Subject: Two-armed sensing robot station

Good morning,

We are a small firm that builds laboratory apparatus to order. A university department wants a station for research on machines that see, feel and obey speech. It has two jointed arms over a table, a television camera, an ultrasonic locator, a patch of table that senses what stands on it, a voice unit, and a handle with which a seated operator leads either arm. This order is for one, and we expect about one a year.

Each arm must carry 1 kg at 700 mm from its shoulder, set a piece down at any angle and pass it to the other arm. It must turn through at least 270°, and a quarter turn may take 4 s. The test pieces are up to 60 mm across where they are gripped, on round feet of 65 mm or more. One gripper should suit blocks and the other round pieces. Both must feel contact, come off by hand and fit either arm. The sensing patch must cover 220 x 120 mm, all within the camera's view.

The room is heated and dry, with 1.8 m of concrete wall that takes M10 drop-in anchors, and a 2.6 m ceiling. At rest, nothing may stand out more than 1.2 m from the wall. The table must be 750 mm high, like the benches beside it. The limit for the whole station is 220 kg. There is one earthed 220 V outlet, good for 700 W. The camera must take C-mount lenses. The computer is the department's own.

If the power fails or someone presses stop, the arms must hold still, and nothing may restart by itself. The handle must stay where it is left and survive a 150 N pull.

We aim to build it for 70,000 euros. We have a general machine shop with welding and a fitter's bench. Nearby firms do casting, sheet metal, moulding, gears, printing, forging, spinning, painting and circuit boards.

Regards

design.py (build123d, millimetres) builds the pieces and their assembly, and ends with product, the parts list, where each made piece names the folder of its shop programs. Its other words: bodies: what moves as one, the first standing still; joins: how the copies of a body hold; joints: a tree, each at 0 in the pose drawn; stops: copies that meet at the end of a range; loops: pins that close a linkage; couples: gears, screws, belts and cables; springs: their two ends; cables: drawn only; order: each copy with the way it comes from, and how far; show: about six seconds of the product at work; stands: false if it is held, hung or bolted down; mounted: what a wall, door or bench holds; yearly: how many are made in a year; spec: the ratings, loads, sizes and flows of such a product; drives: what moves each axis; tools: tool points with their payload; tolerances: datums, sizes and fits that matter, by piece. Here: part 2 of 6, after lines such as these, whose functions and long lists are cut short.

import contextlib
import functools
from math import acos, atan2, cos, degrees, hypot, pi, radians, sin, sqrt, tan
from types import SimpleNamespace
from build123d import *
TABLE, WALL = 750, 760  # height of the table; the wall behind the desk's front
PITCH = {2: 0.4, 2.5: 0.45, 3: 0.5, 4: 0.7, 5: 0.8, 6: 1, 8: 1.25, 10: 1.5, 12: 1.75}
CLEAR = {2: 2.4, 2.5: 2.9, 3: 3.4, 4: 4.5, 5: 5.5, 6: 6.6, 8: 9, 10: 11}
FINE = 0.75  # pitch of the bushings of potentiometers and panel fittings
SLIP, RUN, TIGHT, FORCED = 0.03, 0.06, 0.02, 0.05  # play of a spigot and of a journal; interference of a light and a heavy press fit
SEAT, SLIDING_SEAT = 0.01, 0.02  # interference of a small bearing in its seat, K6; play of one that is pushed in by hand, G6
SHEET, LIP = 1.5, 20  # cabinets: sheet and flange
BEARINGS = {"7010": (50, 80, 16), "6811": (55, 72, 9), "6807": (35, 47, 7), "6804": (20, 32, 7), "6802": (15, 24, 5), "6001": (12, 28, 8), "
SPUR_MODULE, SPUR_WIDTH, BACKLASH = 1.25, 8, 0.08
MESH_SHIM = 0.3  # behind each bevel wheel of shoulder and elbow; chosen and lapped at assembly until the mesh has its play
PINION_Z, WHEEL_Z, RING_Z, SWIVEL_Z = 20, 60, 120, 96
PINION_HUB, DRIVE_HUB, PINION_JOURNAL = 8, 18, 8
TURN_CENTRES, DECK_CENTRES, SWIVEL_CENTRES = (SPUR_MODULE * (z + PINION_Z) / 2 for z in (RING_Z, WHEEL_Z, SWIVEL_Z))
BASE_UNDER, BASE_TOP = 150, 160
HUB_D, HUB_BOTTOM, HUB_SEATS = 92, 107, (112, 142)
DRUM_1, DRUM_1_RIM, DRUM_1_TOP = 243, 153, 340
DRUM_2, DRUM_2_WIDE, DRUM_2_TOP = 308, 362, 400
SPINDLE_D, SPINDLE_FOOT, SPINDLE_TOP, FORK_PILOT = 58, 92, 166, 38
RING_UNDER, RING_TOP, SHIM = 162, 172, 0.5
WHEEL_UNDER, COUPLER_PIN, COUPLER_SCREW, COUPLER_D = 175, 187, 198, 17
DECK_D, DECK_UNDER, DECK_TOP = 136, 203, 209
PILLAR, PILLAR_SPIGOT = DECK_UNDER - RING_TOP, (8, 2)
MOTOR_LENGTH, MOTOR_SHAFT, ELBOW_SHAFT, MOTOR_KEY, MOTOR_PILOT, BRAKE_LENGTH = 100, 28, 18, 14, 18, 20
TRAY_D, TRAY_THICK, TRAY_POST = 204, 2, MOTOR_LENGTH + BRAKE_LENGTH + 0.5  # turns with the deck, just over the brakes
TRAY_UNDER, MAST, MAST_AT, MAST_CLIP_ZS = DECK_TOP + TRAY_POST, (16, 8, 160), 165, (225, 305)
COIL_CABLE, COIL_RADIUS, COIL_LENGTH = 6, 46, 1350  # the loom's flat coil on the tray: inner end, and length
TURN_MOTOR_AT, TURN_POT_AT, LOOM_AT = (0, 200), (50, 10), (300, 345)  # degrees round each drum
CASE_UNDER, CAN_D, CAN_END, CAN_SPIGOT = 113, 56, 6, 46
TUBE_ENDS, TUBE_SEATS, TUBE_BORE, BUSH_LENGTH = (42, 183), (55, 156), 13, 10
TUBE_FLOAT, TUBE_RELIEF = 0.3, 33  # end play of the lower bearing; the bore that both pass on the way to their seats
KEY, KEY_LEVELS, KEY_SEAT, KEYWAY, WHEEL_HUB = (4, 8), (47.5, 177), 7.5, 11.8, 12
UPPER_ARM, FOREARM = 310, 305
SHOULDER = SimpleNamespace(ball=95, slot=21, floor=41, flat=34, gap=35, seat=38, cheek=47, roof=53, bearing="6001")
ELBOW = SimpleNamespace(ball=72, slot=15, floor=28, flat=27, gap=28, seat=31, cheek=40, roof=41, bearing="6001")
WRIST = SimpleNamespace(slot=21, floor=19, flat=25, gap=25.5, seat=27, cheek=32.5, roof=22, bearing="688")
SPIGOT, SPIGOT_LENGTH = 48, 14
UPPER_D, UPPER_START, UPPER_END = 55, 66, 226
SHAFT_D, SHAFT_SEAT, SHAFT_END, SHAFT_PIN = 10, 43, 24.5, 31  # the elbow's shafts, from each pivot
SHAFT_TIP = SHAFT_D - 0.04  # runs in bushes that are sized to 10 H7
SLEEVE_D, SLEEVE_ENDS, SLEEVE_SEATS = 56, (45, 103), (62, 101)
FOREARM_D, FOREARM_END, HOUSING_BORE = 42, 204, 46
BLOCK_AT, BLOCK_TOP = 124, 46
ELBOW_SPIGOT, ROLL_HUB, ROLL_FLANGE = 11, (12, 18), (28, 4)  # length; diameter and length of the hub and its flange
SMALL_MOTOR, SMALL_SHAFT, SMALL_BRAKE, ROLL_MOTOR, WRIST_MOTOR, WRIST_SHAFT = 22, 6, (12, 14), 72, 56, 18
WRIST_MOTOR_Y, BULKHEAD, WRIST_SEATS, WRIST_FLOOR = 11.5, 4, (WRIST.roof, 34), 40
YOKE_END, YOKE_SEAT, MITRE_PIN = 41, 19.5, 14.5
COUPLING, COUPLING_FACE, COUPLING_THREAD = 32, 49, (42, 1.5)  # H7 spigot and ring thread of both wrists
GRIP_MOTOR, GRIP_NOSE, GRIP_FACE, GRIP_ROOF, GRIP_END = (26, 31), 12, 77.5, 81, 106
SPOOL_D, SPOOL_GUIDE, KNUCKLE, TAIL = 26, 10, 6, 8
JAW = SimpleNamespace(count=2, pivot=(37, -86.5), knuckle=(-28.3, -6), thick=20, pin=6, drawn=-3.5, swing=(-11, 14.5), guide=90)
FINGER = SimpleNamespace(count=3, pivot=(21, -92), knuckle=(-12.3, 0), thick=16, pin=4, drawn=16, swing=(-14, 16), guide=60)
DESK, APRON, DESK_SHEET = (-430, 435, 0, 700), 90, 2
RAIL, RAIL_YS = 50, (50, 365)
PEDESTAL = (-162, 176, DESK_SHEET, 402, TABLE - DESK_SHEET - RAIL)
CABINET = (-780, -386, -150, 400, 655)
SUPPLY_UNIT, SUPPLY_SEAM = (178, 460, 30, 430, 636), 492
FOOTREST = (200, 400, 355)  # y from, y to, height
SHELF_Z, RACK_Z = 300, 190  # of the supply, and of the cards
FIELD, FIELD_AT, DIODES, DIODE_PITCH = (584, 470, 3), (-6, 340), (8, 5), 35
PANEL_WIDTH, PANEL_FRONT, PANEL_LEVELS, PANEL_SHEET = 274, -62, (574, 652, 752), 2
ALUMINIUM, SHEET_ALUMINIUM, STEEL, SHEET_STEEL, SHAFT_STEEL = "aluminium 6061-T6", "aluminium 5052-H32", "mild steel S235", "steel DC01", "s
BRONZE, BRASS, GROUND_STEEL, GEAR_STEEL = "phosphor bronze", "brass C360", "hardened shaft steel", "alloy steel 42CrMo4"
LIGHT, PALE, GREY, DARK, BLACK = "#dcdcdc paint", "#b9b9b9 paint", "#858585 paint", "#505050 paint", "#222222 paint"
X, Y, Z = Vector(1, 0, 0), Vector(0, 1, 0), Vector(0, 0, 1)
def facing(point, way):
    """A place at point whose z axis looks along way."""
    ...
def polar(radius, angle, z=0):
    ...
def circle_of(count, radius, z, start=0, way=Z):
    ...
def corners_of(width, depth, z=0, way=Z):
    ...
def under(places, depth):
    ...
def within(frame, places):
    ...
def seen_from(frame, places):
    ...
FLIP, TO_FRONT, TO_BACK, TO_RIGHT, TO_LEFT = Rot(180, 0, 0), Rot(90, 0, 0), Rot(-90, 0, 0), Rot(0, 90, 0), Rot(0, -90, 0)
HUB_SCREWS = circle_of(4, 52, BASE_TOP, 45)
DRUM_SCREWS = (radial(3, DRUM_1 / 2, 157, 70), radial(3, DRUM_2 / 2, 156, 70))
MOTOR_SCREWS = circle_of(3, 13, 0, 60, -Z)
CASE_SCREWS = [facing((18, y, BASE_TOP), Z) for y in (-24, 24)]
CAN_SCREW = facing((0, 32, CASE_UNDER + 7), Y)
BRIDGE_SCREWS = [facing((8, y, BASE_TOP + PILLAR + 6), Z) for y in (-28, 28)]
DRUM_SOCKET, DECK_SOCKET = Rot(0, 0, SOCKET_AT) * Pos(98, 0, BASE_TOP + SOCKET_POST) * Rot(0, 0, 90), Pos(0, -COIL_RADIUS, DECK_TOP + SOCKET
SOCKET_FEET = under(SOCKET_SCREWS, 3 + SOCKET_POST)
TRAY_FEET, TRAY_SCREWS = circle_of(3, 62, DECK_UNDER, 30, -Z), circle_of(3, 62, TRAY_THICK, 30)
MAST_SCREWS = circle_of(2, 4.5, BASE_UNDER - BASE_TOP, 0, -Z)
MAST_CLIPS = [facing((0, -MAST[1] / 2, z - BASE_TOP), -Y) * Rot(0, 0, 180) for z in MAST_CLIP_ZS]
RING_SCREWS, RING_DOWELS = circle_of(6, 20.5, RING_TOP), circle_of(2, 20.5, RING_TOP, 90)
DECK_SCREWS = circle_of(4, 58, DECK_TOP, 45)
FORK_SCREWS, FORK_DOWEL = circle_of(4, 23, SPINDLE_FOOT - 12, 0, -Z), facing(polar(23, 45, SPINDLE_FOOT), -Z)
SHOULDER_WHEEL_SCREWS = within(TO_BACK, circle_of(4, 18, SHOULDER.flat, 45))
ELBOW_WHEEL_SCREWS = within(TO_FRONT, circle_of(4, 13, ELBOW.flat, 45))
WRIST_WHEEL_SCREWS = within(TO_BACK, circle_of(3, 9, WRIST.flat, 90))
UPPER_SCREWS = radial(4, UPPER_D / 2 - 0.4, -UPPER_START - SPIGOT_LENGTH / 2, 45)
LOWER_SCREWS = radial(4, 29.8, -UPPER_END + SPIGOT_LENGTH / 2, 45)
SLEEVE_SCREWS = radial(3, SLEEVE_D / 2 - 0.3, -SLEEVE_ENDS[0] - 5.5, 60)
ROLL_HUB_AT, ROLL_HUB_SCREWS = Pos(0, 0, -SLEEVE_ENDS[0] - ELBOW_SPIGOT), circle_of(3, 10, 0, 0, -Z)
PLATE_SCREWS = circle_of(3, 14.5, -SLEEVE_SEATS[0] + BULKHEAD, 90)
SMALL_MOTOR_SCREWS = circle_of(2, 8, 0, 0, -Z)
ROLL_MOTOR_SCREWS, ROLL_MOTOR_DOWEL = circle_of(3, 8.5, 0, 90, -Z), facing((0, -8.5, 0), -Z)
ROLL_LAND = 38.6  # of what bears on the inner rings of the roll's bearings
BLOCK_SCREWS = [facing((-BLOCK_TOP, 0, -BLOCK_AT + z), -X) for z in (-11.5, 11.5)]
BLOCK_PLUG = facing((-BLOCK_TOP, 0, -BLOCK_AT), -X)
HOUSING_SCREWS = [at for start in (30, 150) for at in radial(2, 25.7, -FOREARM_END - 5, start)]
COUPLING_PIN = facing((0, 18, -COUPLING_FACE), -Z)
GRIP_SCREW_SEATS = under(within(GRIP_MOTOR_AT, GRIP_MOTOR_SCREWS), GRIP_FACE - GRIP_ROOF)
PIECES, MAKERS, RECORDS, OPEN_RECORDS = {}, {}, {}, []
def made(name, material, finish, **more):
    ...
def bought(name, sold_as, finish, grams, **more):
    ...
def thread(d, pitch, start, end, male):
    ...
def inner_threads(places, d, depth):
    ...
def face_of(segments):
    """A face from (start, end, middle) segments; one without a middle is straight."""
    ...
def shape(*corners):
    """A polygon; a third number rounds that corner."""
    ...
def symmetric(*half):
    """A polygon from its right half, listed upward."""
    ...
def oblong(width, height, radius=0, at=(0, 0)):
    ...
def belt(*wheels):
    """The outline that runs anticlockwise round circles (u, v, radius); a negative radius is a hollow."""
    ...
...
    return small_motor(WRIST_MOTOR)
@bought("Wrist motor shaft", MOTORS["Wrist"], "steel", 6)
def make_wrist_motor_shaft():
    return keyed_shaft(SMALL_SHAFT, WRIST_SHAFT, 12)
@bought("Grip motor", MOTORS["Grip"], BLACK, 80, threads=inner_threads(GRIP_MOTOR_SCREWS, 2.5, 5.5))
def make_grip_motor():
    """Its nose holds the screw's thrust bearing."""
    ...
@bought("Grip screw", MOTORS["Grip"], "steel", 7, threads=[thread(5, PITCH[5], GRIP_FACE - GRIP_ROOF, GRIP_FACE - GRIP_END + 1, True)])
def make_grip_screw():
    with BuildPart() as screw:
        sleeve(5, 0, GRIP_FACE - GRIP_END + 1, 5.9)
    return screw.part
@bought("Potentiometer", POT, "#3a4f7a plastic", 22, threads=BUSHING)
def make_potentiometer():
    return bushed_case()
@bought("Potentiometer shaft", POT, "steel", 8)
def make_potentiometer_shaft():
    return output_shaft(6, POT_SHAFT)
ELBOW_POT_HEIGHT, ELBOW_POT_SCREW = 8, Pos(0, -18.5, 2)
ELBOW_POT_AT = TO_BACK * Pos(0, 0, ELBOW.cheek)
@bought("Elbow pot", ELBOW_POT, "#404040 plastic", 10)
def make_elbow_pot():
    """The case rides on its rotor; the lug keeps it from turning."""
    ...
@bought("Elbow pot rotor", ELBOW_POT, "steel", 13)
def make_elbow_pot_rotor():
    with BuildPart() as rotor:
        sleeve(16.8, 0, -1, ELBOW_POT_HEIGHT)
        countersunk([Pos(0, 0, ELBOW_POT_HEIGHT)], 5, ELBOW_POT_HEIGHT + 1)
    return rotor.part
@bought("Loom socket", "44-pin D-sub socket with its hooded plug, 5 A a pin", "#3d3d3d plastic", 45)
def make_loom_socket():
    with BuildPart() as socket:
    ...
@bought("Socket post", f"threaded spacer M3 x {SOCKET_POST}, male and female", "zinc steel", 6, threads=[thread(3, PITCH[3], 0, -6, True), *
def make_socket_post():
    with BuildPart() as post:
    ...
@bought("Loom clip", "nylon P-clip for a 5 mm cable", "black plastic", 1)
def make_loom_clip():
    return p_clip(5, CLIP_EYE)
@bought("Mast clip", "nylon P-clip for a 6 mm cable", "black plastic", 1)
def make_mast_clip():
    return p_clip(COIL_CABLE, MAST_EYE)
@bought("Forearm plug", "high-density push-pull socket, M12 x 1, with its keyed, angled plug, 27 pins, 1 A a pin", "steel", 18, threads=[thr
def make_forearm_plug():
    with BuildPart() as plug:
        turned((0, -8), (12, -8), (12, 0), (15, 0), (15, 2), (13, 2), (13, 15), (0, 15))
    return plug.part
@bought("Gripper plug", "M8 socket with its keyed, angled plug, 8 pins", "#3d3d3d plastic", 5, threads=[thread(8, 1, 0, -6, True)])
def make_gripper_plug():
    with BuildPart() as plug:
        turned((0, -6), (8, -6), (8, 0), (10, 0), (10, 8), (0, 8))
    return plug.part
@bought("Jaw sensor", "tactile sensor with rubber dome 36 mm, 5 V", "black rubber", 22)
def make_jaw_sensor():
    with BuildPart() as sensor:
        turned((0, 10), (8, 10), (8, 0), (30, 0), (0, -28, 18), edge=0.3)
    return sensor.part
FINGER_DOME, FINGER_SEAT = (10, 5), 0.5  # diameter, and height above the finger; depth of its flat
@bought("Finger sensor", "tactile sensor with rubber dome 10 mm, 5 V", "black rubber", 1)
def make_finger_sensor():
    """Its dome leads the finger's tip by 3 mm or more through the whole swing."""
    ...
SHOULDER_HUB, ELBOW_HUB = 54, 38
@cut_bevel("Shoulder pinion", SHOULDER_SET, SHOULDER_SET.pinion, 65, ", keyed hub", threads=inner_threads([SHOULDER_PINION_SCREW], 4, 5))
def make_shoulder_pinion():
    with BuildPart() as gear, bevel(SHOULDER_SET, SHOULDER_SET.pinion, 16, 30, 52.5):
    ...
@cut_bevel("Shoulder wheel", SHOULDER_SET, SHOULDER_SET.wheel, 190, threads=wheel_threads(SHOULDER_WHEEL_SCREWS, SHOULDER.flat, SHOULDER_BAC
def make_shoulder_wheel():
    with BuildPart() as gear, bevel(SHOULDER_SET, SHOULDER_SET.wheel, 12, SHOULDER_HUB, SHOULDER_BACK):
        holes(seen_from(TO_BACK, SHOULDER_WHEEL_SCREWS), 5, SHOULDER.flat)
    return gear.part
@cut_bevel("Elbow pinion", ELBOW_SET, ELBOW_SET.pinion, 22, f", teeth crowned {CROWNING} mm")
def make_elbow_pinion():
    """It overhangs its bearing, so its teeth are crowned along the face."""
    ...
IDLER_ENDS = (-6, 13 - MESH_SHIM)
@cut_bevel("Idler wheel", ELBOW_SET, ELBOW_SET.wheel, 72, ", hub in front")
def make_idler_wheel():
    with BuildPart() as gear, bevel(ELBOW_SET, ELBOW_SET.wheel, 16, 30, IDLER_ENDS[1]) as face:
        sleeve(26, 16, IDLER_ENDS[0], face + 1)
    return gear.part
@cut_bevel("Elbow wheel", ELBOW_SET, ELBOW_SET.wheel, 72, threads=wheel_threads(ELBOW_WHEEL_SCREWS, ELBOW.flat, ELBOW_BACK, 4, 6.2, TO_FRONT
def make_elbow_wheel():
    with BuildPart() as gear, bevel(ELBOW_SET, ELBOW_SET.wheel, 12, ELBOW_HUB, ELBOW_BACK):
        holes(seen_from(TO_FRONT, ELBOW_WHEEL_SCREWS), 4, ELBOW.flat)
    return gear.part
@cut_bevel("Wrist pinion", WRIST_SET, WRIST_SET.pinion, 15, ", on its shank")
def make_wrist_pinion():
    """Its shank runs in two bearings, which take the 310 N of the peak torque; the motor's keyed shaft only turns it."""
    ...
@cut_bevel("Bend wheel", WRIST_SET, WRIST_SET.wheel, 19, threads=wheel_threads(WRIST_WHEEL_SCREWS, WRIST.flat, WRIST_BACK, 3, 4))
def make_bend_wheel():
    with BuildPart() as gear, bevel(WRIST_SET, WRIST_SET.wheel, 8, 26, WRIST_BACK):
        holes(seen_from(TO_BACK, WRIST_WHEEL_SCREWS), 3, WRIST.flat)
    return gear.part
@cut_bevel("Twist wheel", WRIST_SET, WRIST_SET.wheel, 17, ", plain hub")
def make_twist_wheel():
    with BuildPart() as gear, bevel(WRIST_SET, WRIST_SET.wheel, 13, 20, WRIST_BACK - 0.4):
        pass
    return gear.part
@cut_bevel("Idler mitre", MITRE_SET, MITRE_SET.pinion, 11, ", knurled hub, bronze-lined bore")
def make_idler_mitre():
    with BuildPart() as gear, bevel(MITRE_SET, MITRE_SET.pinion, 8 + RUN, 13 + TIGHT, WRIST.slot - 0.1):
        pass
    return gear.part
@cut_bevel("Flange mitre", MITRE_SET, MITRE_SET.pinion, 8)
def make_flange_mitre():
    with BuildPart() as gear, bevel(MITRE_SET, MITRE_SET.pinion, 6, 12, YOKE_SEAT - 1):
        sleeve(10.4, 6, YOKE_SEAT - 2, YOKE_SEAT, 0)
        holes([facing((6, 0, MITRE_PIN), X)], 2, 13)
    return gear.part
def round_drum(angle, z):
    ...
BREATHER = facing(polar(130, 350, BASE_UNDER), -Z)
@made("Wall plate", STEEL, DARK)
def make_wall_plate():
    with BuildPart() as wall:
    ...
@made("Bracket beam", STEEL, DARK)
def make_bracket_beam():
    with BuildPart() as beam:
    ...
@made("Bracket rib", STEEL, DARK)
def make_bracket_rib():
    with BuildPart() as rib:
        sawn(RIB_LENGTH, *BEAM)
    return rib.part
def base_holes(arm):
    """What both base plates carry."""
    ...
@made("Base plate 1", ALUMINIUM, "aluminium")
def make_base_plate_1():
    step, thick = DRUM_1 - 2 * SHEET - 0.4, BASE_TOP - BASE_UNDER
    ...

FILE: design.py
@made("Base plate 2", ALUMINIUM, DARK)
def make_base_plate_2():
    with BuildPart() as base:
        sleeve(DRUM_2 - 2 * SHEET - 0.4, HUB_D, BASE_UNDER, BASE_TOP, 0.5)
        base_holes(1)
        feet = within(round_drum(TURN_MOTOR_AT[1], 0), under(BRIDGE_SCREWS, PILLAR + 6))
        tapped(feet, 5, BASE_TOP - BASE_UNDER, blind=False)
        pillar_seats(feet)
        tapped([BREATHER], 10, BASE_TOP - BASE_UNDER, blind=False, pitch=1)
        outboard_seat(round_drum(TURN_MOTOR_AT[1], BASE_TOP), BASE_TOP - BASE_UNDER)
    return base.part


@bought("Breather", "breather plug M10 x 1", "#505050 plastic", 3, threads=[thread(10, 1, 0, -8, True)])
def make_breather():
    with BuildPart() as plug:
        turned((0, -8), (10, -8), (10, 0), (24, 0), (24, 4), (0, 10, 16))
    return plug.part


@made("Drum wall", SHEET_ALUMINIUM, "aluminium")
def make_drum_wall():
    with BuildPart() as wall:
        sleeve(DRUM_1, DRUM_1 - 2 * SHEET, DRUM_1_RIM, DRUM_1_TOP, 0)
        clearance(DRUM_SCREWS[0], 3, SHEET + 0.5)
    return wall.part


@made("Drum lid", SHEET_ALUMINIUM, "aluminium")
def make_drum_lid():
    with BuildPart() as lid:
        plate(disc(DRUM_1 + 6), SHEET)
        break_edges()
    return lid.part


DRUM_2_SIDE = ((DRUM_2 / 2, BASE_UNDER), (DRUM_2 / 2, BASE_TOP + 4), (DRUM_2_WIDE / 2 + 1, DRUM_2_TOP))
DRUM_2_CORNERS, DRUM_2_LEAN = (40, 10), atan2(DRUM_2_SIDE[2][0] - DRUM_2_SIDE[1][0], DRUM_2_SIDE[2][1] - DRUM_2_SIDE[1][1])
DRUM_KNOB = Rot(0, 0, 172) * facing((DRUM_2 / 2 + 60 * tan(DRUM_2_LEAN), 0, DRUM_2_SIDE[1][1] + 60), (cos(DRUM_2_LEAN), 0, -sin(DRUM_2_LEAN)))


def drum_2_section(inset):
    """Half the tapered drum's solid section, so far inside its skin."""
    (r0, z0), (r1, z1), (r2, z2) = DRUM_2_SIDE
    knee, top = (r1 - inset, z1 + inset * tan(DRUM_2_LEAN / 2), DRUM_2_CORNERS[0] + inset), (r2 - inset / tan(pi / 4 - DRUM_2_LEAN / 2), z2 - inset, DRUM_2_CORNERS[1] - inset)
    return shape((0, z0), (r0 - inset, z0), knee, top, (0, z2 - inset))


@made("Tapered drum", "aluminium 1050-H14", DARK)
def make_tapered_drum():
    with BuildPart() as drum:
        revolve(Plane.XZ * (drum_2_section(0) - drum_2_section(SHEET)), Axis.Z)
        clearance(DRUM_SCREWS[1], 3, SHEET + 0.5)
        clearance([DRUM_KNOB], 5, SHEET + 0.5)
    return drum.part


@bought("Drum knob", "mushroom knob 45 mm, M5", "black plastic", 20, threads=inner_threads([FLIP], 5, 12))
def make_drum_knob():
    with BuildPart() as knob:
        turned((5, 0), (18, 0), (18, 4), (45, 5), (45, 14), (0, 21, 40), (0, 12), (5, 12))
    return knob.part


@made("Gear case", ALUMINIUM, "aluminium")
def make_gear_case():
    with BuildPart() as case:
        slab(Plane.XY, oblong(74, 64, 10, at=(10, 0)), CASE_UNDER, BASE_UNDER)
        cut(Plane.XY, disc(CAN_SPIGOT))
        tapped(under(CASE_SCREWS, BASE_TOP - BASE_UNDER), 5, 12)
        set_screw_hole(CAN_SCREW, 4, 10)
    return case.part


@made("Motor can", ALUMINIUM, "aluminium")
def make_motor_can():
    spigot, top = CAN_SPIGOT - SLIP, CASE_UNDER + 14
    with BuildPart() as can:
        turned((0, CAN_END), (CAN_D, CAN_END + CAN_D / 2, CAN_D / 2), (CAN_D, CASE_UNDER), (spigot, CASE_UNDER), (spigot, top), (42, top), (42, 22), (0, 22))
    return can.part


@made("Motor bridge", ALUMINIUM, "aluminium")
def make_motor_bridge():
    top = BRIDGE_SCREWS[0].position.Z
    with BuildPart() as bridge:
        slab(Plane.XY, oblong(38, 72, 8), top - 6, top)
        holes([Pos(0, 0, top)], MOTOR_PILOT, 6, ream=True)
        countersunk(within(Pos(0, 0, top - 6), MOTOR_SCREWS), 3, 6)
        clearance(BRIDGE_SCREWS, 5, 6)
        pillar_seats([at * FLIP for at in under(BRIDGE_SCREWS, 6)])
    return bridge.part


@made("Bearing hub", ALUMINIUM, GREY)
def make_bearing_hub():
    seat, width = BEARINGS["7010"][1] - TIGHT, BEARINGS["7010"][2]
    low, high = HUB_SEATS[0] + width, HUB_SEATS[1]
    with BuildPart() as hub:
        turned((seat, HUB_BOTTOM), (HUB_D - 4, HUB_BOTTOM), (HUB_D, 130), (HUB_D, high), (116, high), (116, BASE_UNDER), (HUB_D - SLIP, BASE_UNDER), (HUB_D - SLIP, high + width),
               (seat, high + width), (seat, high), (72, high), (72, low), (seat, low))
        tapped(under(HUB_SCREWS, BASE_TOP - BASE_UNDER), 5, BASE_UNDER - high, blind=False)
    return hub.part


@made("Felt ring", "felt", "#8c8676 felt")
def make_felt_ring():
    """The spindle squeezes it by an eighth."""
    with BuildPart() as ring:
        plate(disc(BEARINGS["7010"][1]), 4)
        window(Pos(0, 0, 4), disc(SPINDLE_D - 3))
    return ring.part


# ======== Turret: spindle, gear deck and nested shafts


@made("Spindle", SHAFT_STEEL, "steel")
def make_spindle():
    journal, (_, seat, width), upper = BEARINGS["7010"][0], BEARINGS["6804"], TUBE_SEATS[1]
    with BuildPart() as spindle:
        turned((TUBE_RELIEF, SPINDLE_FOOT - 4), (FORK_PILOT - SLIP, SPINDLE_FOOT - 4), (FORK_PILOT - SLIP, SPINDLE_FOOT), (SPINDLE_D, SPINDLE_FOOT), (SPINDLE_D, HUB_SEATS[0]), (journal, HUB_SEATS[0]),
               (journal, SPINDLE_TOP), (28, SPINDLE_TOP), (28, upper + width), (seat + SLIDING_SEAT, upper + width), (seat + SLIDING_SEAT, upper - 1), (TUBE_RELIEF, upper - 3))
        tapped(under(FORK_SCREWS, 12), 4, 10)
        tapped(under(RING_SCREWS, RING_TOP - SPINDLE_TOP), 4, 8)
        holes([FORK_DOWEL], 3, 6, blind=True, ream=True)
        holes(under(RING_DOWELS, RING_TOP - SPINDLE_TOP), 4, 7, blind=True, ream=True)
    return spindle.part


def tip_diameter(teeth, module=SPUR_MODULE):
    return module * (teeth + 2)


@made("Ring gear", GEAR_STEEL, "blackened steel")
def make_ring_gear():
    """Six screws, set to 3 N m, clamp its web on the spindle, and carry 70 N m by friction. The dowel holes are reamed through gear and spindle, screwed together, and the two stay a pair."""
    bore, _, width = BEARINGS["7010"]
    foot, web, thick = HUB_SEATS[1] + width + SHIM, SPINDLE_TOP, RING_TOP - RING_UNDER
    corners = (bore + SLIP, foot), (SPINDLE_D, foot), (SPINDLE_D, RING_UNDER), (tip_diameter(RING_Z), RING_UNDER), (tip_diameter(RING_Z), RING_TOP), (30, RING_TOP), (30, web), (bore + SLIP, web)
    with BuildPart() as gear, spur_gear(RING_Z, RING_UNDER, RING_TOP, *corners):
        countersunk(RING_SCREWS, 4, RING_TOP - web)
        holes(RING_DOWELS, 4, RING_TOP - web, ream=True)
        tapped(under(DECK_SCREWS, DECK_TOP - RING_TOP), 5, thick, blind=False)
        pillar_seats(under(DECK_SCREWS, DECK_TOP - RING_TOP))
        seat, *openings = circle_of(4, DECK_CENTRES, RING_TOP)
        outboard_seat(seat, thick)
        holes(openings, 25, thick)
    return gear.part


@made("Preload shim", SHEET_STEEL, "steel")
def make_preload_shim():
    """Between the ring gear's hub and the upper bearing; lapped at assembly until the pair has its preload."""
    with BuildPart() as shim:
        plate(disc(SPINDLE_D), SHIM)
        window(Pos(0, 0, SHIM), disc(BEARINGS["7010"][0] + 0.4))
    return shim.part


@made("Deck pillar", ALUMINIUM, "aluminium")
def make_deck_pillar():
    """Its spigots fix the centres of the gears."""
    d, length = PILLAR_SPIGOT[0] - SLIP, PILLAR_SPIGOT[1]
    with BuildPart() as pillar:
        turned((CLEAR[5], -length, 0), (d, -length), (d, 0), (11, 0), (11, PILLAR), (d, PILLAR), (d, PILLAR + length), (CLEAR[5], PILLAR + length, 0), edge=0.3)
    return pillar.part


SHOULDER_MOTOR_AT, ELBOW_MOTOR_AT, SHOULDER_POT_AT = Pos(DECK_CENTRES, 0, DECK_TOP), Pos(0, 0, DECK_TOP), Pos(-DECK_CENTRES, 0, DECK_TOP)
DECK_LOOM = Pos(0, 46, DECK_TOP)


@made("Gear deck", ALUMINIUM, "aluminium")
def make_gear_deck():
    thick = DECK_TOP - DECK_UNDER
    with BuildPart() as deck:
        sleeve(DECK_D, MOTOR_PILOT, DECK_UNDER, DECK_TOP, 0.5)
        clearance(DECK_SCREWS, 5, thick)
        pillar_seats([at * FLIP for at in under(DECK_SCREWS, thick)])
        holes([SHOULDER_MOTOR_AT], MOTOR_PILOT, thick, ream=True)
        holes([DECK_LOOM], 24, thick)
        countersunk([at for motor in (SHOULDER_MOTOR_AT, ELBOW_MOTOR_AT) for at in under(within(motor, MOTOR_SCREWS), -thick)], 3, thick)
        tapped([SHOULDER_POT_AT], 10, thick, blind=False, pitch=FINE)
        tapped(within(DECK_SOCKET, SOCKET_FEET), 3, thick, blind=False)
        countersunk(TRAY_FEET, 3, thick)
    return deck.part


@made("Tray post", ALUMINIUM, "aluminium")
def make_tray_post():
    return tapped_post(TRAY_POST, 3)


COIL_SLOT = (278, 304)  # degrees round the turret


@made("Loom tray", "acetal (POM)", "white plastic")
def make_loom_tray():
    """The deck's loom lies on it like a clock spring, out of reach of brakes and gears, and winds up or opens as the turret turns."""
    with BuildPart() as tray:
        plate(disc(TRAY_D), TRAY_THICK)
        window(Pos(0, 0, TRAY_THICK), arc_slot(COIL_RADIUS, COIL_CABLE + 3, *COIL_SLOT))
        countersunk(TRAY_SCREWS, 3, TRAY_THICK)
    return tray.part


@made("Loom mast", ALUMINIUM, "aluminium")
def make_loom_mast():
    """Stands on the base plate, and holds the coil's outer end."""
    with BuildPart() as mast:
        sawn(MAST[2], *MAST[:2])
        tapped(under(MAST_SCREWS, BASE_TOP - BASE_UNDER), 3, 11)
        tapped(MAST_CLIPS, 3, MAST[1], blind=False)
    return mast.part


PINION_SCREW = facing((9, 0, SPUR_WIDTH + PINION_HUB / 2), X)
KEYED_PINION_SCREW = Rot(0, 0, 90) * PINION_SCREW  # only keeps the pinion in its place along the shaft


def pinion_corners(bore, hub):
    return (tip_diameter(PINION_Z), 0), (tip_diameter(PINION_Z), SPUR_WIDTH), (18, SPUR_WIDTH), (18, SPUR_WIDTH + hub), (bore, SPUR_WIDTH + hub)


def keyed_pinion(*foot):
    with BuildPart() as pinion, spur_gear(PINION_Z, 0, SPUR_WIDTH, *foot, *pinion_corners(SHAFT_D, DRIVE_HUB)):
        keyway(SHAFT_D)
        tapped([KEYED_PINION_SCREW], 4, 5, blind=False)
    return pinion.part


@made("Drive pinion", GEAR_STEEL, "blackened steel")
def make_drive_pinion():
    """Its journal runs in a bearing of its own, which takes three quarters of the tooth force."""
    bore, _, width = BEARINGS["6802"]
    journal, end = bore - SLIDING_SEAT, -PINION_JOURNAL
    return keyed_pinion((SHAFT_D, end), (journal, end), (journal, end + width + 0.5), (17, end + width + 0.5), (17, 0))


@made("Turn pinion", GEAR_STEEL, "blackened steel")
def make_turn_pinion():
    """For the hanging motor, whose face is only 12 from the middle of the teeth."""
    return keyed_pinion((SHAFT_D, 0))


@made("Pot pinion", BRASS, "brass")
def make_pot_pinion():
    with BuildPart() as pinion, spur_gear(PINION_Z, 0, SPUR_WIDTH, (6, 0), *pinion_corners(6, PINION_HUB)):
        tapped([PINION_SCREW], 4, 7, blind=False)
    return pinion.part


@made("Tube wheel", GEAR_STEEL, "blackened steel")
def make_tube_wheel():
    """Its key carries the torque, so the fit is light. Its hub stops on the bearing's inner ring; the two threads take a puller."""
    bore = BEARINGS["6804"][0] - TIGHT
    corners = (bore, -WHEEL_HUB), (23.5, -WHEEL_HUB), (23.5, 2 - WHEEL_HUB), (27, 2 - WHEEL_HUB), (27, 0), (tip_diameter(WHEEL_Z), 0), (tip_diameter(WHEEL_Z), SPUR_WIDTH), (bore, SPUR_WIDTH)
    with BuildPart() as wheel, spur_gear(WHEEL_Z, 0, SPUR_WIDTH, *corners):
        cut(Plane.XY, oblong(KEYWAY, KEY[0], at=(KEYWAY / 2, 0)))
        tapped(circle_of(2, 22, SPUR_WIDTH, 90), 8, SPUR_WIDTH, blind=False)
    return wheel.part


COUPLER_HOLE, COUPLER_ENDS = facing((0, COUPLER_D / 2, COUPLER_SCREW), Y), (TUBE_ENDS[1] + 0.3, DECK_TOP - 2.5)


@made("Shaft coupler", SHAFT_STEEL, "blackened steel")
def make_shaft_coupler():
    """Pinned to the nested shaft and keyed to the motor's."""
    with BuildPart() as coupler:
        sleeve(COUPLER_D, SHAFT_D, *COUPLER_ENDS)
        keyway(SHAFT_D)
        holes([facing((0, COUPLER_D / 2, COUPLER_PIN), Y)], 3, COUPLER_D, ream=True)
        tapped([COUPLER_HOLE], 4, 4.5, blind=False)
    return coupler.part


@made("Torque tube", SHAFT_STEEL, "steel")
def make_torque_tube():
    journal, _, width = BEARINGS["6804"]
    (low, high), steps = TUBE_ENDS, (TUBE_SEATS[0] + width, TUBE_SEATS[1])
    with BuildPart() as tube:
        turned((TUBE_BORE, low), (journal, low), (journal, steps[0]), (22, steps[0]), (22, steps[1]), (journal, steps[1]), (journal, high), (TUBE_BORE, high), edge=0.3)
        for level in KEY_LEVELS:
            cut(Plane.YZ, oblong(*KEY, KEY[0] / 2, at=(0, level)), KEY_SEAT, KEYWAY)
    return tube.part


@made("Tube spacer", ALUMINIUM, "aluminium")
def make_tube_spacer():
    """Between the outer rings of the torque tube's bearings."""
    _, outside, width = BEARINGS["6804"]
    with BuildPart() as tube:
        sleeve(outside - 0.2, outside - 4, TUBE_SEATS[0] + width, TUBE_SEATS[1] - 0.1)
    return tube.part


def pin_holes(*levels):
    holes([facing((SHAFT_TIP / 2, 0, z), X) for z in levels], 3 - SEAT, SHAFT_TIP, ream=True)


@made("Nested shaft", GEAR_STEEL, "steel")
def make_nested_shaft():
    """From quenched and tempered bar, ground to one diameter, so that it passes both bushes after they are sized. The rated torque bends it with 170 MPa at the lower one."""
    with BuildPart() as shaft:
        sleeve(SHAFT_TIP, 0, SHAFT_END, DECK_TOP - ELBOW_SHAFT - 0.5, 0.5)
        pin_holes(SHAFT_PIN, COUPLER_PIN)
    return shaft.part


@made("Arm shaft", GEAR_STEEL, "steel")
def make_arm_shaft():
    """From quenched and tempered bar. The rated torque bends its journals with 100 MPa, and the seats of its pinions with 140."""
    journal, _, width = BEARINGS["6001"]
    end = (0, SHAFT_END), (SHAFT_TIP, SHAFT_END), (SHAFT_TIP, TUBE_ENDS[0]), (journal, SHAFT_SEAT + 0.5), (journal, SHAFT_SEAT + width), (14, SHAFT_SEAT + width)
    with BuildPart() as shaft:
        turned(*((d, z - UPPER_ARM) for d, z in end), *((d, -z) for d, z in reversed(end)), edge=0.3)
        pin_holes(SHAFT_PIN - UPPER_ARM, -SHAFT_PIN)
    return shaft.part


# ======== Links


def fork_cheeks(joint):
    """Flats for the caps, and a bearing seat with its lip in each cheek."""
    bore, outside, _ = BEARINGS[joint.bearing]
    trim(Plane.XY, oblong(200, 2 * joint.cheek))
    cut(Plane.XZ, disc(outside - (outside - bore) / 4))
    for side in (1, -1):
        cut(Plane.XZ, disc(outside - SEAT), side * joint.seat, side * joint.cheek)


def clevis(joint, pin, screws, d):
    """Flats, the slot for the gears, the pin's bore and the wheel's screws."""
    trim(Plane.XY, oblong(200, 2 * joint.flat))
    cut(Plane.YZ, oblong(2 * joint.slot, 100, 4 if joint is WRIST else 6.5, at=(0, 50 - joint.floor)))
    holes([facing((0, joint.flat, 0), Y)], pin - TIGHT, 2 * joint.flat, ream=True)
    countersunk(screws, d, joint.flat - joint.slot)


LOOM_SIDES = (Location(), Rot(0, 0, 180))  # the cheek down which each arm's loom runs
FORK_CLIP, ARM_ENTRY = Pos(0, SHOULDER.cheek, 26) * TO_BACK, facing((0, UPPER_D / 2, -105), Y)


@made("Shoulder fork", ALUMINIUM, "aluminium")
def make_shoulder_fork():
    seat, floor, mouth = BEARINGS["6804"][1] + SLIDING_SEAT, TUBE_SEATS[0] - TUBE_FLOAT, TUBE_SEATS[0] + BEARINGS["6804"][2] + 1
    with BuildPart() as fork:
        turned((0, -22), (91, -22), (100, 8, 105), (82, 52, 110), (SPINDLE_D, 80, -60), (SPINDLE_D, SPINDLE_FOOT), (FORK_PILOT, SPINDLE_FOOT), (FORK_PILOT, SPINDLE_FOOT - 4.5),
               (TUBE_RELIEF, SPINDLE_FOOT - 4.5), (TUBE_RELIEF, mouth + 2), (seat, mouth), (seat, floor), (27, floor), (27, 48), (0, 48))
        trim(Plane.XZ, symmetric((21, -21, 21), (21, 26, 20), (29.5, 48, 20), (29.5, 100)))
        cut(Plane.YZ, symmetric((SHOULDER.gap, -30), (SHOULDER.gap, 37, 15), (23, SHOULDER.roof, 9)))
        fork_cheeks(SHOULDER)
        holes(under(FORK_SCREWS, -36), 10, 36, blind=True)
        holes(under(FORK_SCREWS, 0.5), CLEAR[4], 11.5, sink=8)
        holes([FORK_DOWEL * FLIP], 3, 6, blind=True, ream=True)
        tapped([side * FORK_CLIP for side in LOOM_SIDES], 3, 7)
    return fork.part


@made("Shoulder ball", ALUMINIUM, "aluminium")
def make_shoulder_ball():
    r, end, seat = SHOULDER.ball / 2, -UPPER_START - SPIGOT_LENGTH, BEARINGS["6001"][1] - SEAT
    with BuildPart() as ball:
        turned((0, 43.5), (2 * sqrt(r**2 - 43.5**2), 43.5), (2 * sqrt(r**2 - 32**2), -32, r), (UPPER_D + 1, -60, -60), (UPPER_D + 1, -UPPER_START), (SPIGOT - SLIP, -UPPER_START), (SPIGOT - SLIP, end),
               (38, end), (38, -52), (seat, -52), (seat, -SHAFT_SEAT), (23, -SHAFT_SEAT), (23, -36), (0, -36))
        clevis(SHOULDER, 12, SHOULDER_WHEEL_SCREWS, 5)
        tapped(under(UPPER_SCREWS, UPPER_D / 2 - 0.4 - SPIGOT / 2), 4, 5.5, blind=False)
    return ball.part


@made("Upper arm tube", ALUMINIUM, "aluminium")
def make_upper_arm_tube():
    with BuildPart() as tube:
        turned((SPIGOT, -UPPER_START), (UPPER_D, -UPPER_START), (UPPER_D, -132), (UPPER_D - 2, -132), (UPPER_D - 2, -134.5), (UPPER_D, -134.5, 0), (60, -179), (66, -179), (66, -191), (62, -191),
               (60, -UPPER_END), (SPIGOT, -UPPER_END))
        countersunk(UPPER_SCREWS, 4, 4)
        countersunk(LOWER_SCREWS, 4, 7)
        holes([ARM_ENTRY], 14, 5.5)
    return tube.part


ELBOW_EXIT = facing((-29.5, 0, 66), -X)


@made("Elbow fork", ALUMINIUM, "aluminium")
def make_elbow_fork():
    top, seat = UPPER_ARM - UPPER_END, BEARINGS["6001"][1] - SEAT
    with BuildPart() as fork:
        turned((0, -21), (77, -21), (86, 2, 62), (70, 36, 78), (59, 56, -48), (57, 56, 0), (57, 58.5), (59, 58.5), (59, top), (SPIGOT - SLIP, top), (SPIGOT - SLIP, top + SPIGOT_LENGTH), (38, top + SPIGOT_LENGTH),
               (38, 52), (seat, 52), (seat, SHAFT_SEAT), (23, SHAFT_SEAT), (23, 36), (0, 36))
        trim(Plane.XZ, symmetric((20, -20, 20), (20, 4, 30), (31, 68), (31, 110)))
        cut(Plane.YZ, symmetric((ELBOW.gap, -30), (ELBOW.gap, 28, 12), (17, ELBOW.roof, 9)))
        fork_cheeks(ELBOW)
        tapped(under(within(Pos(0, 0, UPPER_ARM), LOWER_SCREWS), 29.8 - SPIGOT / 2), 4, 5.5, blind=False)
        holes([ELBOW_EXIT], 14, 12.5)
        tapped(under([ELBOW_POT_AT * ELBOW_POT_SCREW], 2), 2.5, 7)
    return fork.part


@made("Elbow ball", ALUMINIUM, "aluminium")
def make_elbow_ball():
    r, start, end = ELBOW.ball / 2, -SLEEVE_ENDS[0], ROLL_HUB_AT.position.Z
    with BuildPart() as ball:
        turned((0, 33.5), (2 * sqrt(r**2 - 33.5**2), 33.5), (2 * sqrt(r**2 - 21**2), -21, r), (53, -33, -28), (53, start), (SPIGOT - SLIP, start), (SPIGOT - SLIP, end),
               (ROLL_FLANGE[0] + 1, end), (ROLL_FLANGE[0] + 1, end + ROLL_FLANGE[1]), (ROLL_HUB[0], end + ROLL_FLANGE[1]), (ROLL_HUB[0], end + ROLL_HUB[1] + 1), (0, end + ROLL_HUB[1] + 1))
        clevis(ELBOW, 12, ELBOW_WHEEL_SCREWS, 4)
        tapped(under(within(ROLL_HUB_AT, ROLL_HUB_SCREWS), ROLL_FLANGE[1]), 3, 9)
        tapped(under(SLEEVE_SCREWS, SLEEVE_D / 2 - 0.3 - SPIGOT / 2), 3, 8)
    return ball.part


@made("Roll hub", SHAFT_STEEL, "blackened steel")
def make_roll_hub():
    """Screwed into the elbow ball; takes the roll motor's keyed shaft."""
    (d, length), (flange, thick) = ROLL_HUB, ROLL_FLANGE
    with BuildPart() as hub:
        turned((SMALL_SHAFT, 0), (flange, 0), (flange, thick), (d - SLIP, thick), (d - SLIP, length), (SMALL_SHAFT, length), edge=0.3)
        keyway(SMALL_SHAFT)
        countersunk(ROLL_HUB_SCREWS, 3, thick)
    return hub.part


@made("Roll sleeve", ALUMINIUM, "aluminium")
def make_roll_sleeve():
    (start, end), seat, width = SLEEVE_ENDS, BEARINGS["6807"][1] - SEAT, BEARINGS["6807"][2]
    grooves = [corner for z in (-68, -86) for corner in ((SLEEVE_D, z), (SLEEVE_D - 2, z), (SLEEVE_D - 2, z - 2.5), (SLEEVE_D, z - 2.5))]
    with BuildPart() as roll:
        turned((SPIGOT, -start), (SLEEVE_D, -start), *grooves, (SLEEVE_D, -end + 8), (SLEEVE_D - 4, -end), (seat, -end), (seat, width - SLEEVE_SEATS[1]), (43, width - SLEEVE_SEATS[1]),
               (43, -SLEEVE_SEATS[0] - width), (seat, -SLEEVE_SEATS[0] - width), (seat, -start - 12), (SPIGOT, -start - 12))
        countersunk(SLEEVE_SCREWS, 3, 4.5)
    return roll.part


ROLL_MOTOR_AT = Pos(0, 0, -SLEEVE_SEATS[0]) * FLIP


@made("Roll plate", SHAFT_STEEL, "blackened steel")
def make_roll_plate():
    """Clamps both inner rings and their spacer on the forearm tube. The roll motor's three screws, at 1 N m, hold 6 N m on it by friction, and a dowel clocks it."""
    with BuildPart() as disk:
        sleeve(ROLL_LAND, 10, -SLEEVE_SEATS[0], BULKHEAD - SLEEVE_SEATS[0])
        countersunk(PLATE_SCREWS, 3, BULKHEAD)
        countersunk(under(within(ROLL_MOTOR_AT, ROLL_MOTOR_SCREWS), -BULKHEAD), 3, BULKHEAD)
        holes(under([ROLL_MOTOR_AT * ROLL_MOTOR_DOWEL], -BULKHEAD), 3, BULKHEAD, ream=True)
    return disk.part


@made("Roll spacer", ALUMINIUM, "aluminium")
def make_roll_spacer():
    """Between the inner rings, so that the plate's screws put no load on the balls; faced to the measured length of the sleeve's land, +0.02."""
    bore, _, width = BEARINGS["6807"]
    return spacer(ROLL_LAND, bore, SLEEVE_SEATS[1] - SLEEVE_SEATS[0] - 2 * width)

@made("Forearm tube", ALUMINIUM, "aluminium")
def make_forearm_tube():
    journal, rear, end, d = BEARINGS["6807"][0], -SLEEVE_SEATS[0] - 0.3, -FOREARM_END, FOREARM_D
    rings = (d + 4, -160), (d + 4, -171), (d + 1, -171), (d + 1, -173.5), (d + 4, -173.5), (d + 4, -184)
    with BuildPart() as tube:
        turned((23, rear), (journal, rear), (journal, -SLEEVE_SEATS[1]), (ROLL_LAND, -SLEEVE_SEATS[1]), (ROLL_LAND, -104), (d, -104), (d, -160), *rings, (d, -189), (d, -195), (50, end + 2),
               (50, end), (HOUSING_BORE - SLIP, end), (HOUSING_BORE - SLIP, end - 10), (36, end - 10), (36, -116), (23, -116, 0))
        cut(Plane.XY, oblong(SMALL_MOTOR + 1, 60), end - 10, end)  # room for the wrist's motors
        tapped(under(PLATE_SCREWS, BULKHEAD + 0.3), 3, 8)
        tapped(under(BLOCK_SCREWS[:1], BLOCK_TOP - d / 2), 3, 3.5, blind=False)
        tapped(under(BLOCK_SCREWS[1:], BLOCK_TOP - d / 2), 3, 5)
        holes([facing((-d / 2, 0, -BLOCK_AT), -X)], 12, 4.5)
        tapped(under(HOUSING_SCREWS, 25.7 - HOUSING_BORE / 2), 3, 5.5, blind=False)
    return tube.part


@made("Loom block", ALUMINIUM, "aluminium")
def make_loom_block():
    with BuildPart() as block:
        slab(Plane.XY, oblong(BLOCK_TOP - 16, 22, 3, at=(-8 - BLOCK_TOP / 2, 0)), -BLOCK_AT - 17, -BLOCK_AT + 17)
        cut(Plane.XY, disc(FOREARM_D))
        countersunk(BLOCK_SCREWS, 3, BLOCK_TOP - FOREARM_D / 2 + 1)
        tapped([BLOCK_PLUG], 12, BLOCK_TOP - FOREARM_D / 2 + 1.5, blind=False, pitch=1)
    return block.part


WRIST_MOTORS_AT = [Pos(0, side * WRIST_MOTOR_Y, WRIST_FLOOR + BULKHEAD) for side in (1, -1)]  # bend, twist
WRIST_MOTOR_SCREWS = [screw for at in WRIST_MOTORS_AT for screw in under(within(at, SMALL_MOTOR_SCREWS), -BULKHEAD)]
HAND_LEAD = facing((-29.5, 0, 56), -X)  # the gripper's socket
WRIST_PLATE_SCREWS = circle_of(2, 16, WRIST_FLOOR + BULKHEAD)


@made("Wrist housing", ALUMINIUM, "aluminium")
def make_wrist_housing():
    top, (_, seat, width) = FOREARM - FOREARM_END, BEARINGS["6800"]
    with BuildPart() as housing:
        turned((0, -22), (62, -22), (70, -4, 44), (70, 12), (63, 34), (60, 34), (52, 88, 380), (52, top), (HOUSING_BORE, top), (HOUSING_BORE, WRIST_FLOOR), (0, WRIST_FLOOR))
        trim(Plane.XZ, symmetric((21, -21, 21), (21, 4, 15), (36, 30), (36, 110)))
        cut(Plane.YZ, oblong(2 * WRIST.gap, 60, 6.5, at=(0, WRIST.roof - 30)))
        fork_cheeks(WRIST)
        cut(Plane.XZ, oblong(16, 40, 6.5, at=(0, 63)))
        for y in (WRIST_MOTOR_Y, -WRIST_MOTOR_Y):
            cut(Plane.XY, disc(seat - 3, (0, y)), WRIST.roof, WRIST_FLOOR)
            cut(Plane.XY, disc(seat - SEAT, (0, y)), 0, WRIST_SEATS[0] + width)
            cut(Plane.XY, disc(seat - SEAT, (0, y)), WRIST_SEATS[1], WRIST_FLOOR)
        tapped(under(WRIST_PLATE_SCREWS, BULKHEAD), 3, 8)
        tapped([HAND_LEAD], 8, 8, blind=False, pitch=1)
        countersunk(within(Pos(0, 0, FOREARM), HOUSING_SCREWS), 3, 3.5)
    return housing.part


@made("Wrist plate", ALUMINIUM, "aluminium")
def make_wrist_plate():
    """Carries both wrist motors."""
    with BuildPart() as disk:
        sleeve(HOUSING_BORE - RUN, 0, WRIST_FLOOR, WRIST_FLOOR + BULKHEAD, 0.5)
        holes(WRIST_MOTORS_AT, 10, BULKHEAD, ream=True)
        countersunk(WRIST_MOTOR_SCREWS, 2, BULKHEAD)
        countersunk(WRIST_PLATE_SCREWS, 3, BULKHEAD)
    return disk.part


@made("Hand yoke", ALUMINIUM, "aluminium")
def make_hand_yoke():
    seat, width = BEARINGS["688"][1] - SEAT, BEARINGS["688"][2]
    with BuildPart() as yoke:
        turned((seat, 15), (58, 15), (58, -20), (41, -32), (41, -YOKE_END), (seat, -YOKE_END), (seat, width - YOKE_END), (13, width - YOKE_END), (13, -YOKE_SEAT - width, 0), (seat, -YOKE_SEAT - width))
        trim(Plane.XZ, symmetric((21, -50), (21, -20, 10), (14, -4, 15), (14, 14, 14)))
        clevis(WRIST, 8, WRIST_WHEEL_SCREWS, 3)
    return yoke.part


def pin_half(joint):
    return joint.seat + BEARINGS[joint.bearing][2] - 0.4


def hinge_pin(joint, screw):
    half = pin_half(joint)
    with BuildPart() as pin:
        sleeve(BEARINGS[joint.bearing][0], 0, -half, half, 0.5)
        tapped([facing(way * half, way) for way in (Z, -Z)], screw, 2 * screw + 1)
    return pin.part


@made("Shoulder pin", GROUND_STEEL, "steel")
def make_shoulder_pin():
    return hinge_pin(SHOULDER, 5)


@made("Elbow pin", GROUND_STEEL, "steel")
def make_elbow_pin():
    return hinge_pin(ELBOW, 5)


@made("Wrist pin", GROUND_STEEL, "steel")
def make_wrist_pin():
    return hinge_pin(WRIST, 4)


def pivot_cap(d, nose, gap, height, screw):
    """Its nose clamps the bearing's inner ring; the brim covers the bearing."""
    with BuildPart() as cap:
        turned((0, 0), (nose, 0), (nose, gap), (d, gap), (d, 3), (3 * screw, height, 0.8 * d), (0, height), edge=0.3)
        countersunk([Pos(0, 0, height)], screw, height)
    return cap.part


CAP_HEIGHTS = {"Pivot": 6, "Wrist": 4}


@made("Pivot cap", SHAFT_STEEL, "blackened steel")
def make_pivot_cap():
    return pivot_cap(33, 16.8, 1.4, CAP_HEIGHTS["Pivot"], 5)


@made("Wrist cap", SHAFT_STEEL, "blackened steel")
def make_wrist_cap():
    return pivot_cap(21, 10.4, 0.9, CAP_HEIGHTS["Wrist"], 4)


def spacer(outside, bore, length):
    with BuildPart() as ring:
        sleeve(outside, bore + 0.1, 0, length, 0)
    return ring.part


@made("Pivot spacer", SHAFT_STEEL, "steel")
def make_pivot_spacer():
    return spacer(16.8, 12, SHOULDER.seat - SHOULDER.flat)


@made("Wrist spacer", SHAFT_STEEL, "steel")
def make_wrist_spacer():
    return spacer(10.4, 8, WRIST.seat - WRIST.flat)


@made("Pinion spacer", SHAFT_STEEL, "steel")
def make_pinion_spacer():
    """Between the inner rings on a wrist pinion's shank, so that it is pressed in without load on the balls."""
    bore, _, width = BEARINGS["6800"]
    return spacer(12.5, bore, WRIST_SEATS[1] - WRIST_SEATS[0] - width - 0.1)


IDLER_BUSH, MITRE_FACE, MITRE_SPACER = (-8, 13.85 - MESH_SHIM), 6.9, 23.7  # the first two along each pivot, from its middle; the spacer's length


def wheel_shim(outside, places, d):
    """Between a bevel wheel and its ball, under the wheel's screws."""
    with BuildPart() as shim:
        plate(disc(outside), MESH_SHIM)
        window(Pos(0, 0, MESH_SHIM), disc(12.4))
        clearance([Pos(at.position.X, at.position.Y, MESH_SHIM) for at in places], d, MESH_SHIM)
    return shim.part


@made("Shoulder shim", SHEET_STEEL, "steel")
def make_shoulder_shim():
    return wheel_shim(SHOULDER_HUB - 1, seen_from(TO_BACK, SHOULDER_WHEEL_SCREWS), 5)


@made("Elbow shim", SHEET_STEEL, "steel")
def make_elbow_shim():
    return wheel_shim(ELBOW_HUB - 1, seen_from(TO_FRONT, ELBOW_WHEEL_SCREWS), 4)


@bought("Idler shim", f"hardened shim ring DIN 988, 12 x 18 x {MESH_SHIM}", "steel", 0.3, material="spring steel")
def make_idler_shim():
    """Between the idler's bush and the shoulder wheel: it sets both meshes of the idler."""
    return plain_washer(12.1, 18, MESH_SHIM)


@made("Idler bush", BRONZE, "bronze")
def make_idler_bush():
    """Its flange takes the idler's thrust. It is reamed again once it is pressed in."""
    (start, end), bore = IDLER_BUSH, 12 + SLIP
    with BuildPart() as bush:
        turned((bore, start), (16 + FORCED, start), (16 + FORCED, IDLER_ENDS[1]), (22, IDLER_ENDS[1]), (22, end), (bore, end), edge=0.3)
    return bush.part


@made("Idler spacer", SHAFT_STEEL, "steel")
def make_idler_spacer():
    return spacer(19, 12, SHOULDER.slot + IDLER_BUSH[0] - 0.05)


@made("Mitre spacer", BRASS, "brass")
def make_mitre_spacer():
    return spacer(10.4, 8, MITRE_SPACER)


# ======== Gripper coupling and grippers


@made("Tool flange", GEAR_STEEL, "steel")
def make_tool_flange():
    """Its spigot is hollow, for the back of the grip motor."""
    journal, face, room, roof = BEARINGS["688"][0], -COUPLING_FACE, GRIP_MOTOR[0] + 1, GRIP_MOTOR[1] - GRIP_FACE + 0.5
    with BuildPart() as flange:
        turned((0, -8), (6, -8), (6, -YOKE_SEAT - 0.3), (journal, -YOKE_SEAT - 0.3), (journal, -YOKE_END), (10.4, -YOKE_END), (10.4, -YOKE_END - 1), (COUPLING, -YOKE_END - 1), (COUPLING, face + 4),
               (40, face + 4), (40, face), (COUPLING - SLIP, face), (COUPLING - SLIP, face - 6), (room, face - 6), (room, roof), (0, roof), edge=0.3)
        holes([facing((3, 0, -MITRE_PIN), X)], 2 - SEAT, 6, ream=True)
        holes([COUPLING_PIN], 2, 4, ream=True)
    return flange.part


RING_END = COUPLING_FACE + 11.5


@made("Coupling ring", BRASS, "chrome", threads=[thread(*COUPLING_THREAD, -COUPLING_FACE - 1, -RING_END, False)])
def make_coupling_ring():
    d, lip = COUPLING_THREAD[0], 4 - COUPLING_FACE
    with BuildPart() as ring:
        turned((COUPLING + 1, lip + 3), (46, lip + 3), (50, lip), (50, -RING_END), (d, -RING_END), (d, lip - 5), (d + 1, lip - 5), (d + 1, lip), (COUPLING + 1, lip))
    return ring.part


GRIPPER_THREAD = [thread(*COUPLING_THREAD, -COUPLING_FACE, -COUPLING_FACE - 8.5, True)]
GRIP_LEAD = facing((0, 25, -65), Y)


def gripper_blank(grip, *ears):
    """Coupling, the motor's pocket and the spool's room, with the wall between them that carries the motor."""
    d, face, room, pocket, wall = COUPLING_THREAD[0], -COUPLING_FACE, SPOOL_D + 0.1, GRIP_MOTOR[0] + 0.2, GRIP_ROOF - GRIP_FACE
    turned((COUPLING, face), (d, face), (d, face - 8.5), (d - 2.5, face - 8.5), (d - 2.5, face - 12), (50, face - 12), *ears, (room, -GRIP_END), (room, -GRIP_ROOF), (GRIP_NOSE, -GRIP_ROOF, 0), (GRIP_NOSE, -GRIP_FACE, 0),
           (pocket, -GRIP_FACE), (pocket, face - 6.5), (COUPLING, face - 6.5))
    holes([COUPLING_PIN * FLIP], 2.1, 3, blind=True)
    countersunk(within(Rot(0, 0, grip.guide), GRIP_SCREW_SEATS), 2.5, wall)
    holes([GRIP_LEAD], 6, 13)
    holes([facing(polar(SPOOL_GUIDE, grip.guide, -GRIP_ROOF), -Z)], 2.5 - SEAT, wall, ream=True)


def jaw_pivots(grip):
    return [Rot(0, 0, 360 * k / grip.count) * Pos(grip.pivot[0], 0, grip.pivot[1]) for k in range(grip.count)]


JAW_EARS, FINGER_EARS, JAW_SPOT = 16, 9, (20, 0.6)  # half widths; the spot face round a jaw's pin


@made("Jaw body", ALUMINIUM, GREY, threads=GRIPPER_THREAD)
def make_jaw_body():
    x, z = JAW.pivot
    with BuildPart() as body:
        gripper_blank(JAW, (50, -71), (108, -71), (108, -GRIP_END))
        for side in (1, -1):
            cut(Plane.XY, oblong(120, 50, at=(0, side * (JAW_EARS + 25))), -GRIP_END, -70)
            cut(Plane.XY, oblong(55, JAW.thick + 0.2, 4.2, at=(side * 39, 0)), -GRIP_END, -GRIP_ROOF)
            cut(Plane.XY, oblong(55, JAW.thick + 0.2, 4.2, at=(side * 42.5, 0)), -GRIP_END, -65)
        slab(Plane.XZ, belt((x, z, 13), (30, -65, -6), (26, -40, 0), (-26, -40, 0), (-30, -65, -6), (-x, z, 13), (-12, 5 - GRIP_END - 1, 5), (12, 5 - GRIP_END - 1, 5)), -60, 60, Mode.INTERSECT)
        for side in (1, -1):
            for end in (x, -x):
                cut(Plane.XZ, disc(JAW_SPOT[0], (end, z)), side * (JAW_EARS - JAW_SPOT[1]), side * JAW_EARS)
        holes([at * Pos(0, JAW_EARS, 0) * TO_BACK for at in jaw_pivots(JAW)], JAW.pin - TIGHT, 2 * JAW_EARS, ream=True)
    return body.part


@made("Finger body", ALUMINIUM, "aluminium", threads=GRIPPER_THREAD)
def make_finger_body():
    with BuildPart() as body:
        gripper_blank(FINGER, (50, -78), (58, -84), (58, -GRIP_END))
        for k in range(FINGER.count):
            ear = Plane.XY.rotated((0, 0, 120 * k))
            cut(ear, oblong(30, TAIL + 0.2, at=(20, 0)), -GRIP_END, -GRIP_ROOF)
            corner = Vector(FINGER_EARS / tan(radians(60)), FINGER_EARS)
            cut(ear, shape((corner.X, corner.Y, 34), (45, FINGER_EARS), (30, 52), tuple(corner + polar(40, 120))[:2]), -GRIP_END, -83)
        holes([at * Pos(0, FINGER_EARS, 0) * TO_BACK for at in jaw_pivots(FINGER)], FINGER.pin - TIGHT, 2 * FINGER_EARS + 3, ream=True)
    return body.part


@made("Grip spool", BRONZE, "bronze", threads=[thread(5, PITCH[5], 5.5, -5.5, False)])
def make_grip_spool():
    half = KNUCKLE / 2 + 0.05
    with BuildPart() as spool:
        turned((0, -5.5), (SPOOL_D, -5.5), (SPOOL_D, -half), (9, -half), (9, half), (SPOOL_D, half), (SPOOL_D, 5.5), (0, 5.5), edge=0.3)
        tapped([Pos(0, 0, 5.5)], 5, 11, blind=False)
        holes([Pos(SPOOL_GUIDE, 0, 5.5)], 2.6, 11)
    return spool.part


def tail_outline(grip, root, neck):
    """The lever whose knuckle rides in the spool's groove; root: the circle it grows from; neck: the hollows either side of it."""
    x, z = grip.knuckle
    return belt(root, (x + neck[0], z + neck[1], -neck[2]), (x, z, KNUCKLE / 2), (x + neck[0], z - neck[1], -neck[2]))


JAW_TIP = facing((-3.5, 0, -68), -Z)


@made("Jaw", ALUMINIUM, GREY)
def make_jaw():
    x, z = JAW_TIP.position.X, JAW_TIP.position.Z
    with BuildPart() as jaw:
        slab(Plane.XZ, belt((0, 0, 19), (x - 11, z + 2, 2), (x + 11, z + 2, 2), (53, -36, -40)), -JAW.thick / 2, JAW.thick / 2)
        slab(Plane.XZ, tail_outline(JAW, (0, 0, 18.95), (5.2, 5, 3.2)), -TAIL / 2, TAIL / 2)
        holes([facing((0, JAW.thick / 2, 0), Y)], JAW.pin + 0.1, JAW.thick, ream=True)
        holes([JAW_TIP], 8, 11, blind=True, ream=True)
    return jaw.part


FINGER_LINE, FINGER_HALF = (Vector(0, 0), Vector(22, -55), Vector(19, -104)), 7


def finger_band():
    """The curved blade, round at both ends."""
    line = Edge.make_three_point_arc(*FINGER_LINE)
    side = lambda t, s: line @ t + (line % t).cross(Z) * (s * FINGER_HALF)
    return face_of([(side(0, 1), side(1, 1), side(0.5, 1)), (side(1, 1), side(1, -1), line @ 1 + line % 1 * FINGER_HALF),
                    (side(1, -1), side(0, -1), side(0.5, -1)), (side(0, -1), side(0, 1), line @ 0 - line % 0 * FINGER_HALF)])


def finger_pad():
    line = Edge.make_three_point_arc(*FINGER_LINE)
    inward = (line % 0.98).cross(Z)
    spot = line @ 0.98 + inward * FINGER_HALF
    return facing((spot.X, 0, spot.Y), (inward.X, 0, inward.Y))


@made("Finger", ALUMINIUM, BLACK)
def make_finger():
    step = (FINGER.thick - TAIL) / 2
    with BuildPart() as finger:
        slab(Plane.XZ, finger_band(), -FINGER.thick / 2, FINGER.thick / 2)
        fillet(finger.edges().group_by(Axis.Y)[0] + finger.edges().group_by(Axis.Y)[-1], step)
        OPEN_RECORDS[-1].rounded = (Plane.XZ * finger_band(), step)
        for side in (1, -1):
            cut(Plane.XZ, disc(40), side * TAIL / 2, side * FINGER.thick)
        slab(Plane.XZ, tail_outline(FINGER, (0, 0, FINGER_HALF - 0.05), (3.9, 4.1, 2.1)), -TAIL / 2, TAIL / 2)
        holes([facing((0, TAIL / 2, 0), Y)], FINGER.pin + 0.1, TAIL, ream=True)
        slab(Plane.YZ.moved(finger_pad()), oblong(FINGER_DOME[0] + 13, 14, 6, at=(0, 7 - FINGER_SEAT)), -FINGER.thick, FINGER.thick, Mode.SUBTRACT)  # a flat for the sensor
        holes([finger_pad()], 6, 5, blind=True, flat=True)
    return finger.part


# ======== Furniture: folded sheet, welded; the doors and the pedestal's back are screwed


def case_of(x0, x1, y0, y1, height, inset=80, shelf_z=SHELF_Z):
    """A cabinet is a front, a door and two L-shaped wraps. Gives its sizes and the places of these."""
    middle = Pos((x0 + x1) / 2, (y0 + y1) / 2, height / 2)
    upper = Location(Plane((x0, (y0 + y1) / 2, (height + SHEET) / 2), Z, X))
    screws = [facing((x, y1 - 13, z), X * way) for x, way in ((x0, -1), (x1, 1)) for z in (inset, height - inset)]
    return SimpleNamespace(width=x1 - x0, depth=y1 - y0, height=height, middle=middle, upper=upper, lower=middle * Rot(0, 180, 0) * middle.inverse() * upper, screws=screws,
                           front=middle * Pos(0, (y0 - y1) / 2) * TO_BACK, door=middle * Pos(0, (y1 - y0) / 2) * TO_FRONT, shelf=Pos(middle.position.X, middle.position.Y, shelf_z) * FLIP)


PEDESTAL_CASE, CABINET_CASE, SUPPLY_CASE = case_of(*PEDESTAL, 30, RACK_Z), case_of(*CABINET), case_of(*SUPPLY_UNIT)
del PEDESTAL_CASE.screws[2]  # the supply unit would hide this one
FOOTREST_AT = Pos((PEDESTAL[0] + CABINET[1]) / 2, FOOTREST[0], FOOTREST[2] / 2) * TO_BACK
CABINET_TIES = [facing((CABINET[1], FOOTREST[0] + 12, FOOTREST[2] / 2 + z), -X) for z in (-135, 0, 135)]  # to the desk, so that a pull on the master can't tip it
DESK_AT = Pos((DESK[0] + DESK[1]) / 2, DESK[3] / 2, TABLE) * FLIP
FIELD_PLACE = Pos(*FIELD_AT, TABLE)
RAIL_LENGTH = DESK[1] - DESK[0] - 16
RAILS_AT = [Pos(DESK[0] + 8, y, TABLE - DESK_SHEET - RAIL / 2) * TO_RIGHT for y in RAIL_YS]
RAIL_SCREWS = [facing((PEDESTAL_CASE.middle.position.X + x, y, PEDESTAL[4] - SHEET), -Z) for y in RAIL_YS for x in (-120, 120)]
REAR_AT = Pos(DESK_AT.position.X, DESK[3] - DESK_SHEET, (TABLE - 10) / 2) * TO_FRONT
REAR_SCREWS = [facing((DESK_AT.position.X + x, DESK[3], TABLE - 55), Y) for x in (-350, 0, 350)]
FIELD_RAILS = [Pos(side * (FIELD[0] / 2 - 8), -FIELD[1] / 2, FIELD[2] + 4) * TO_BACK for side in (-1, 1)]
FIELD_SCREWS = corners_of(FIELD[0] - 16, FIELD[1] - 80, FIELD[2] + 8)
PANEL_POSTS = [facing((x, PANEL_FRONT, z), -Y) for z in (676, 612) for x in (-126, 126)]
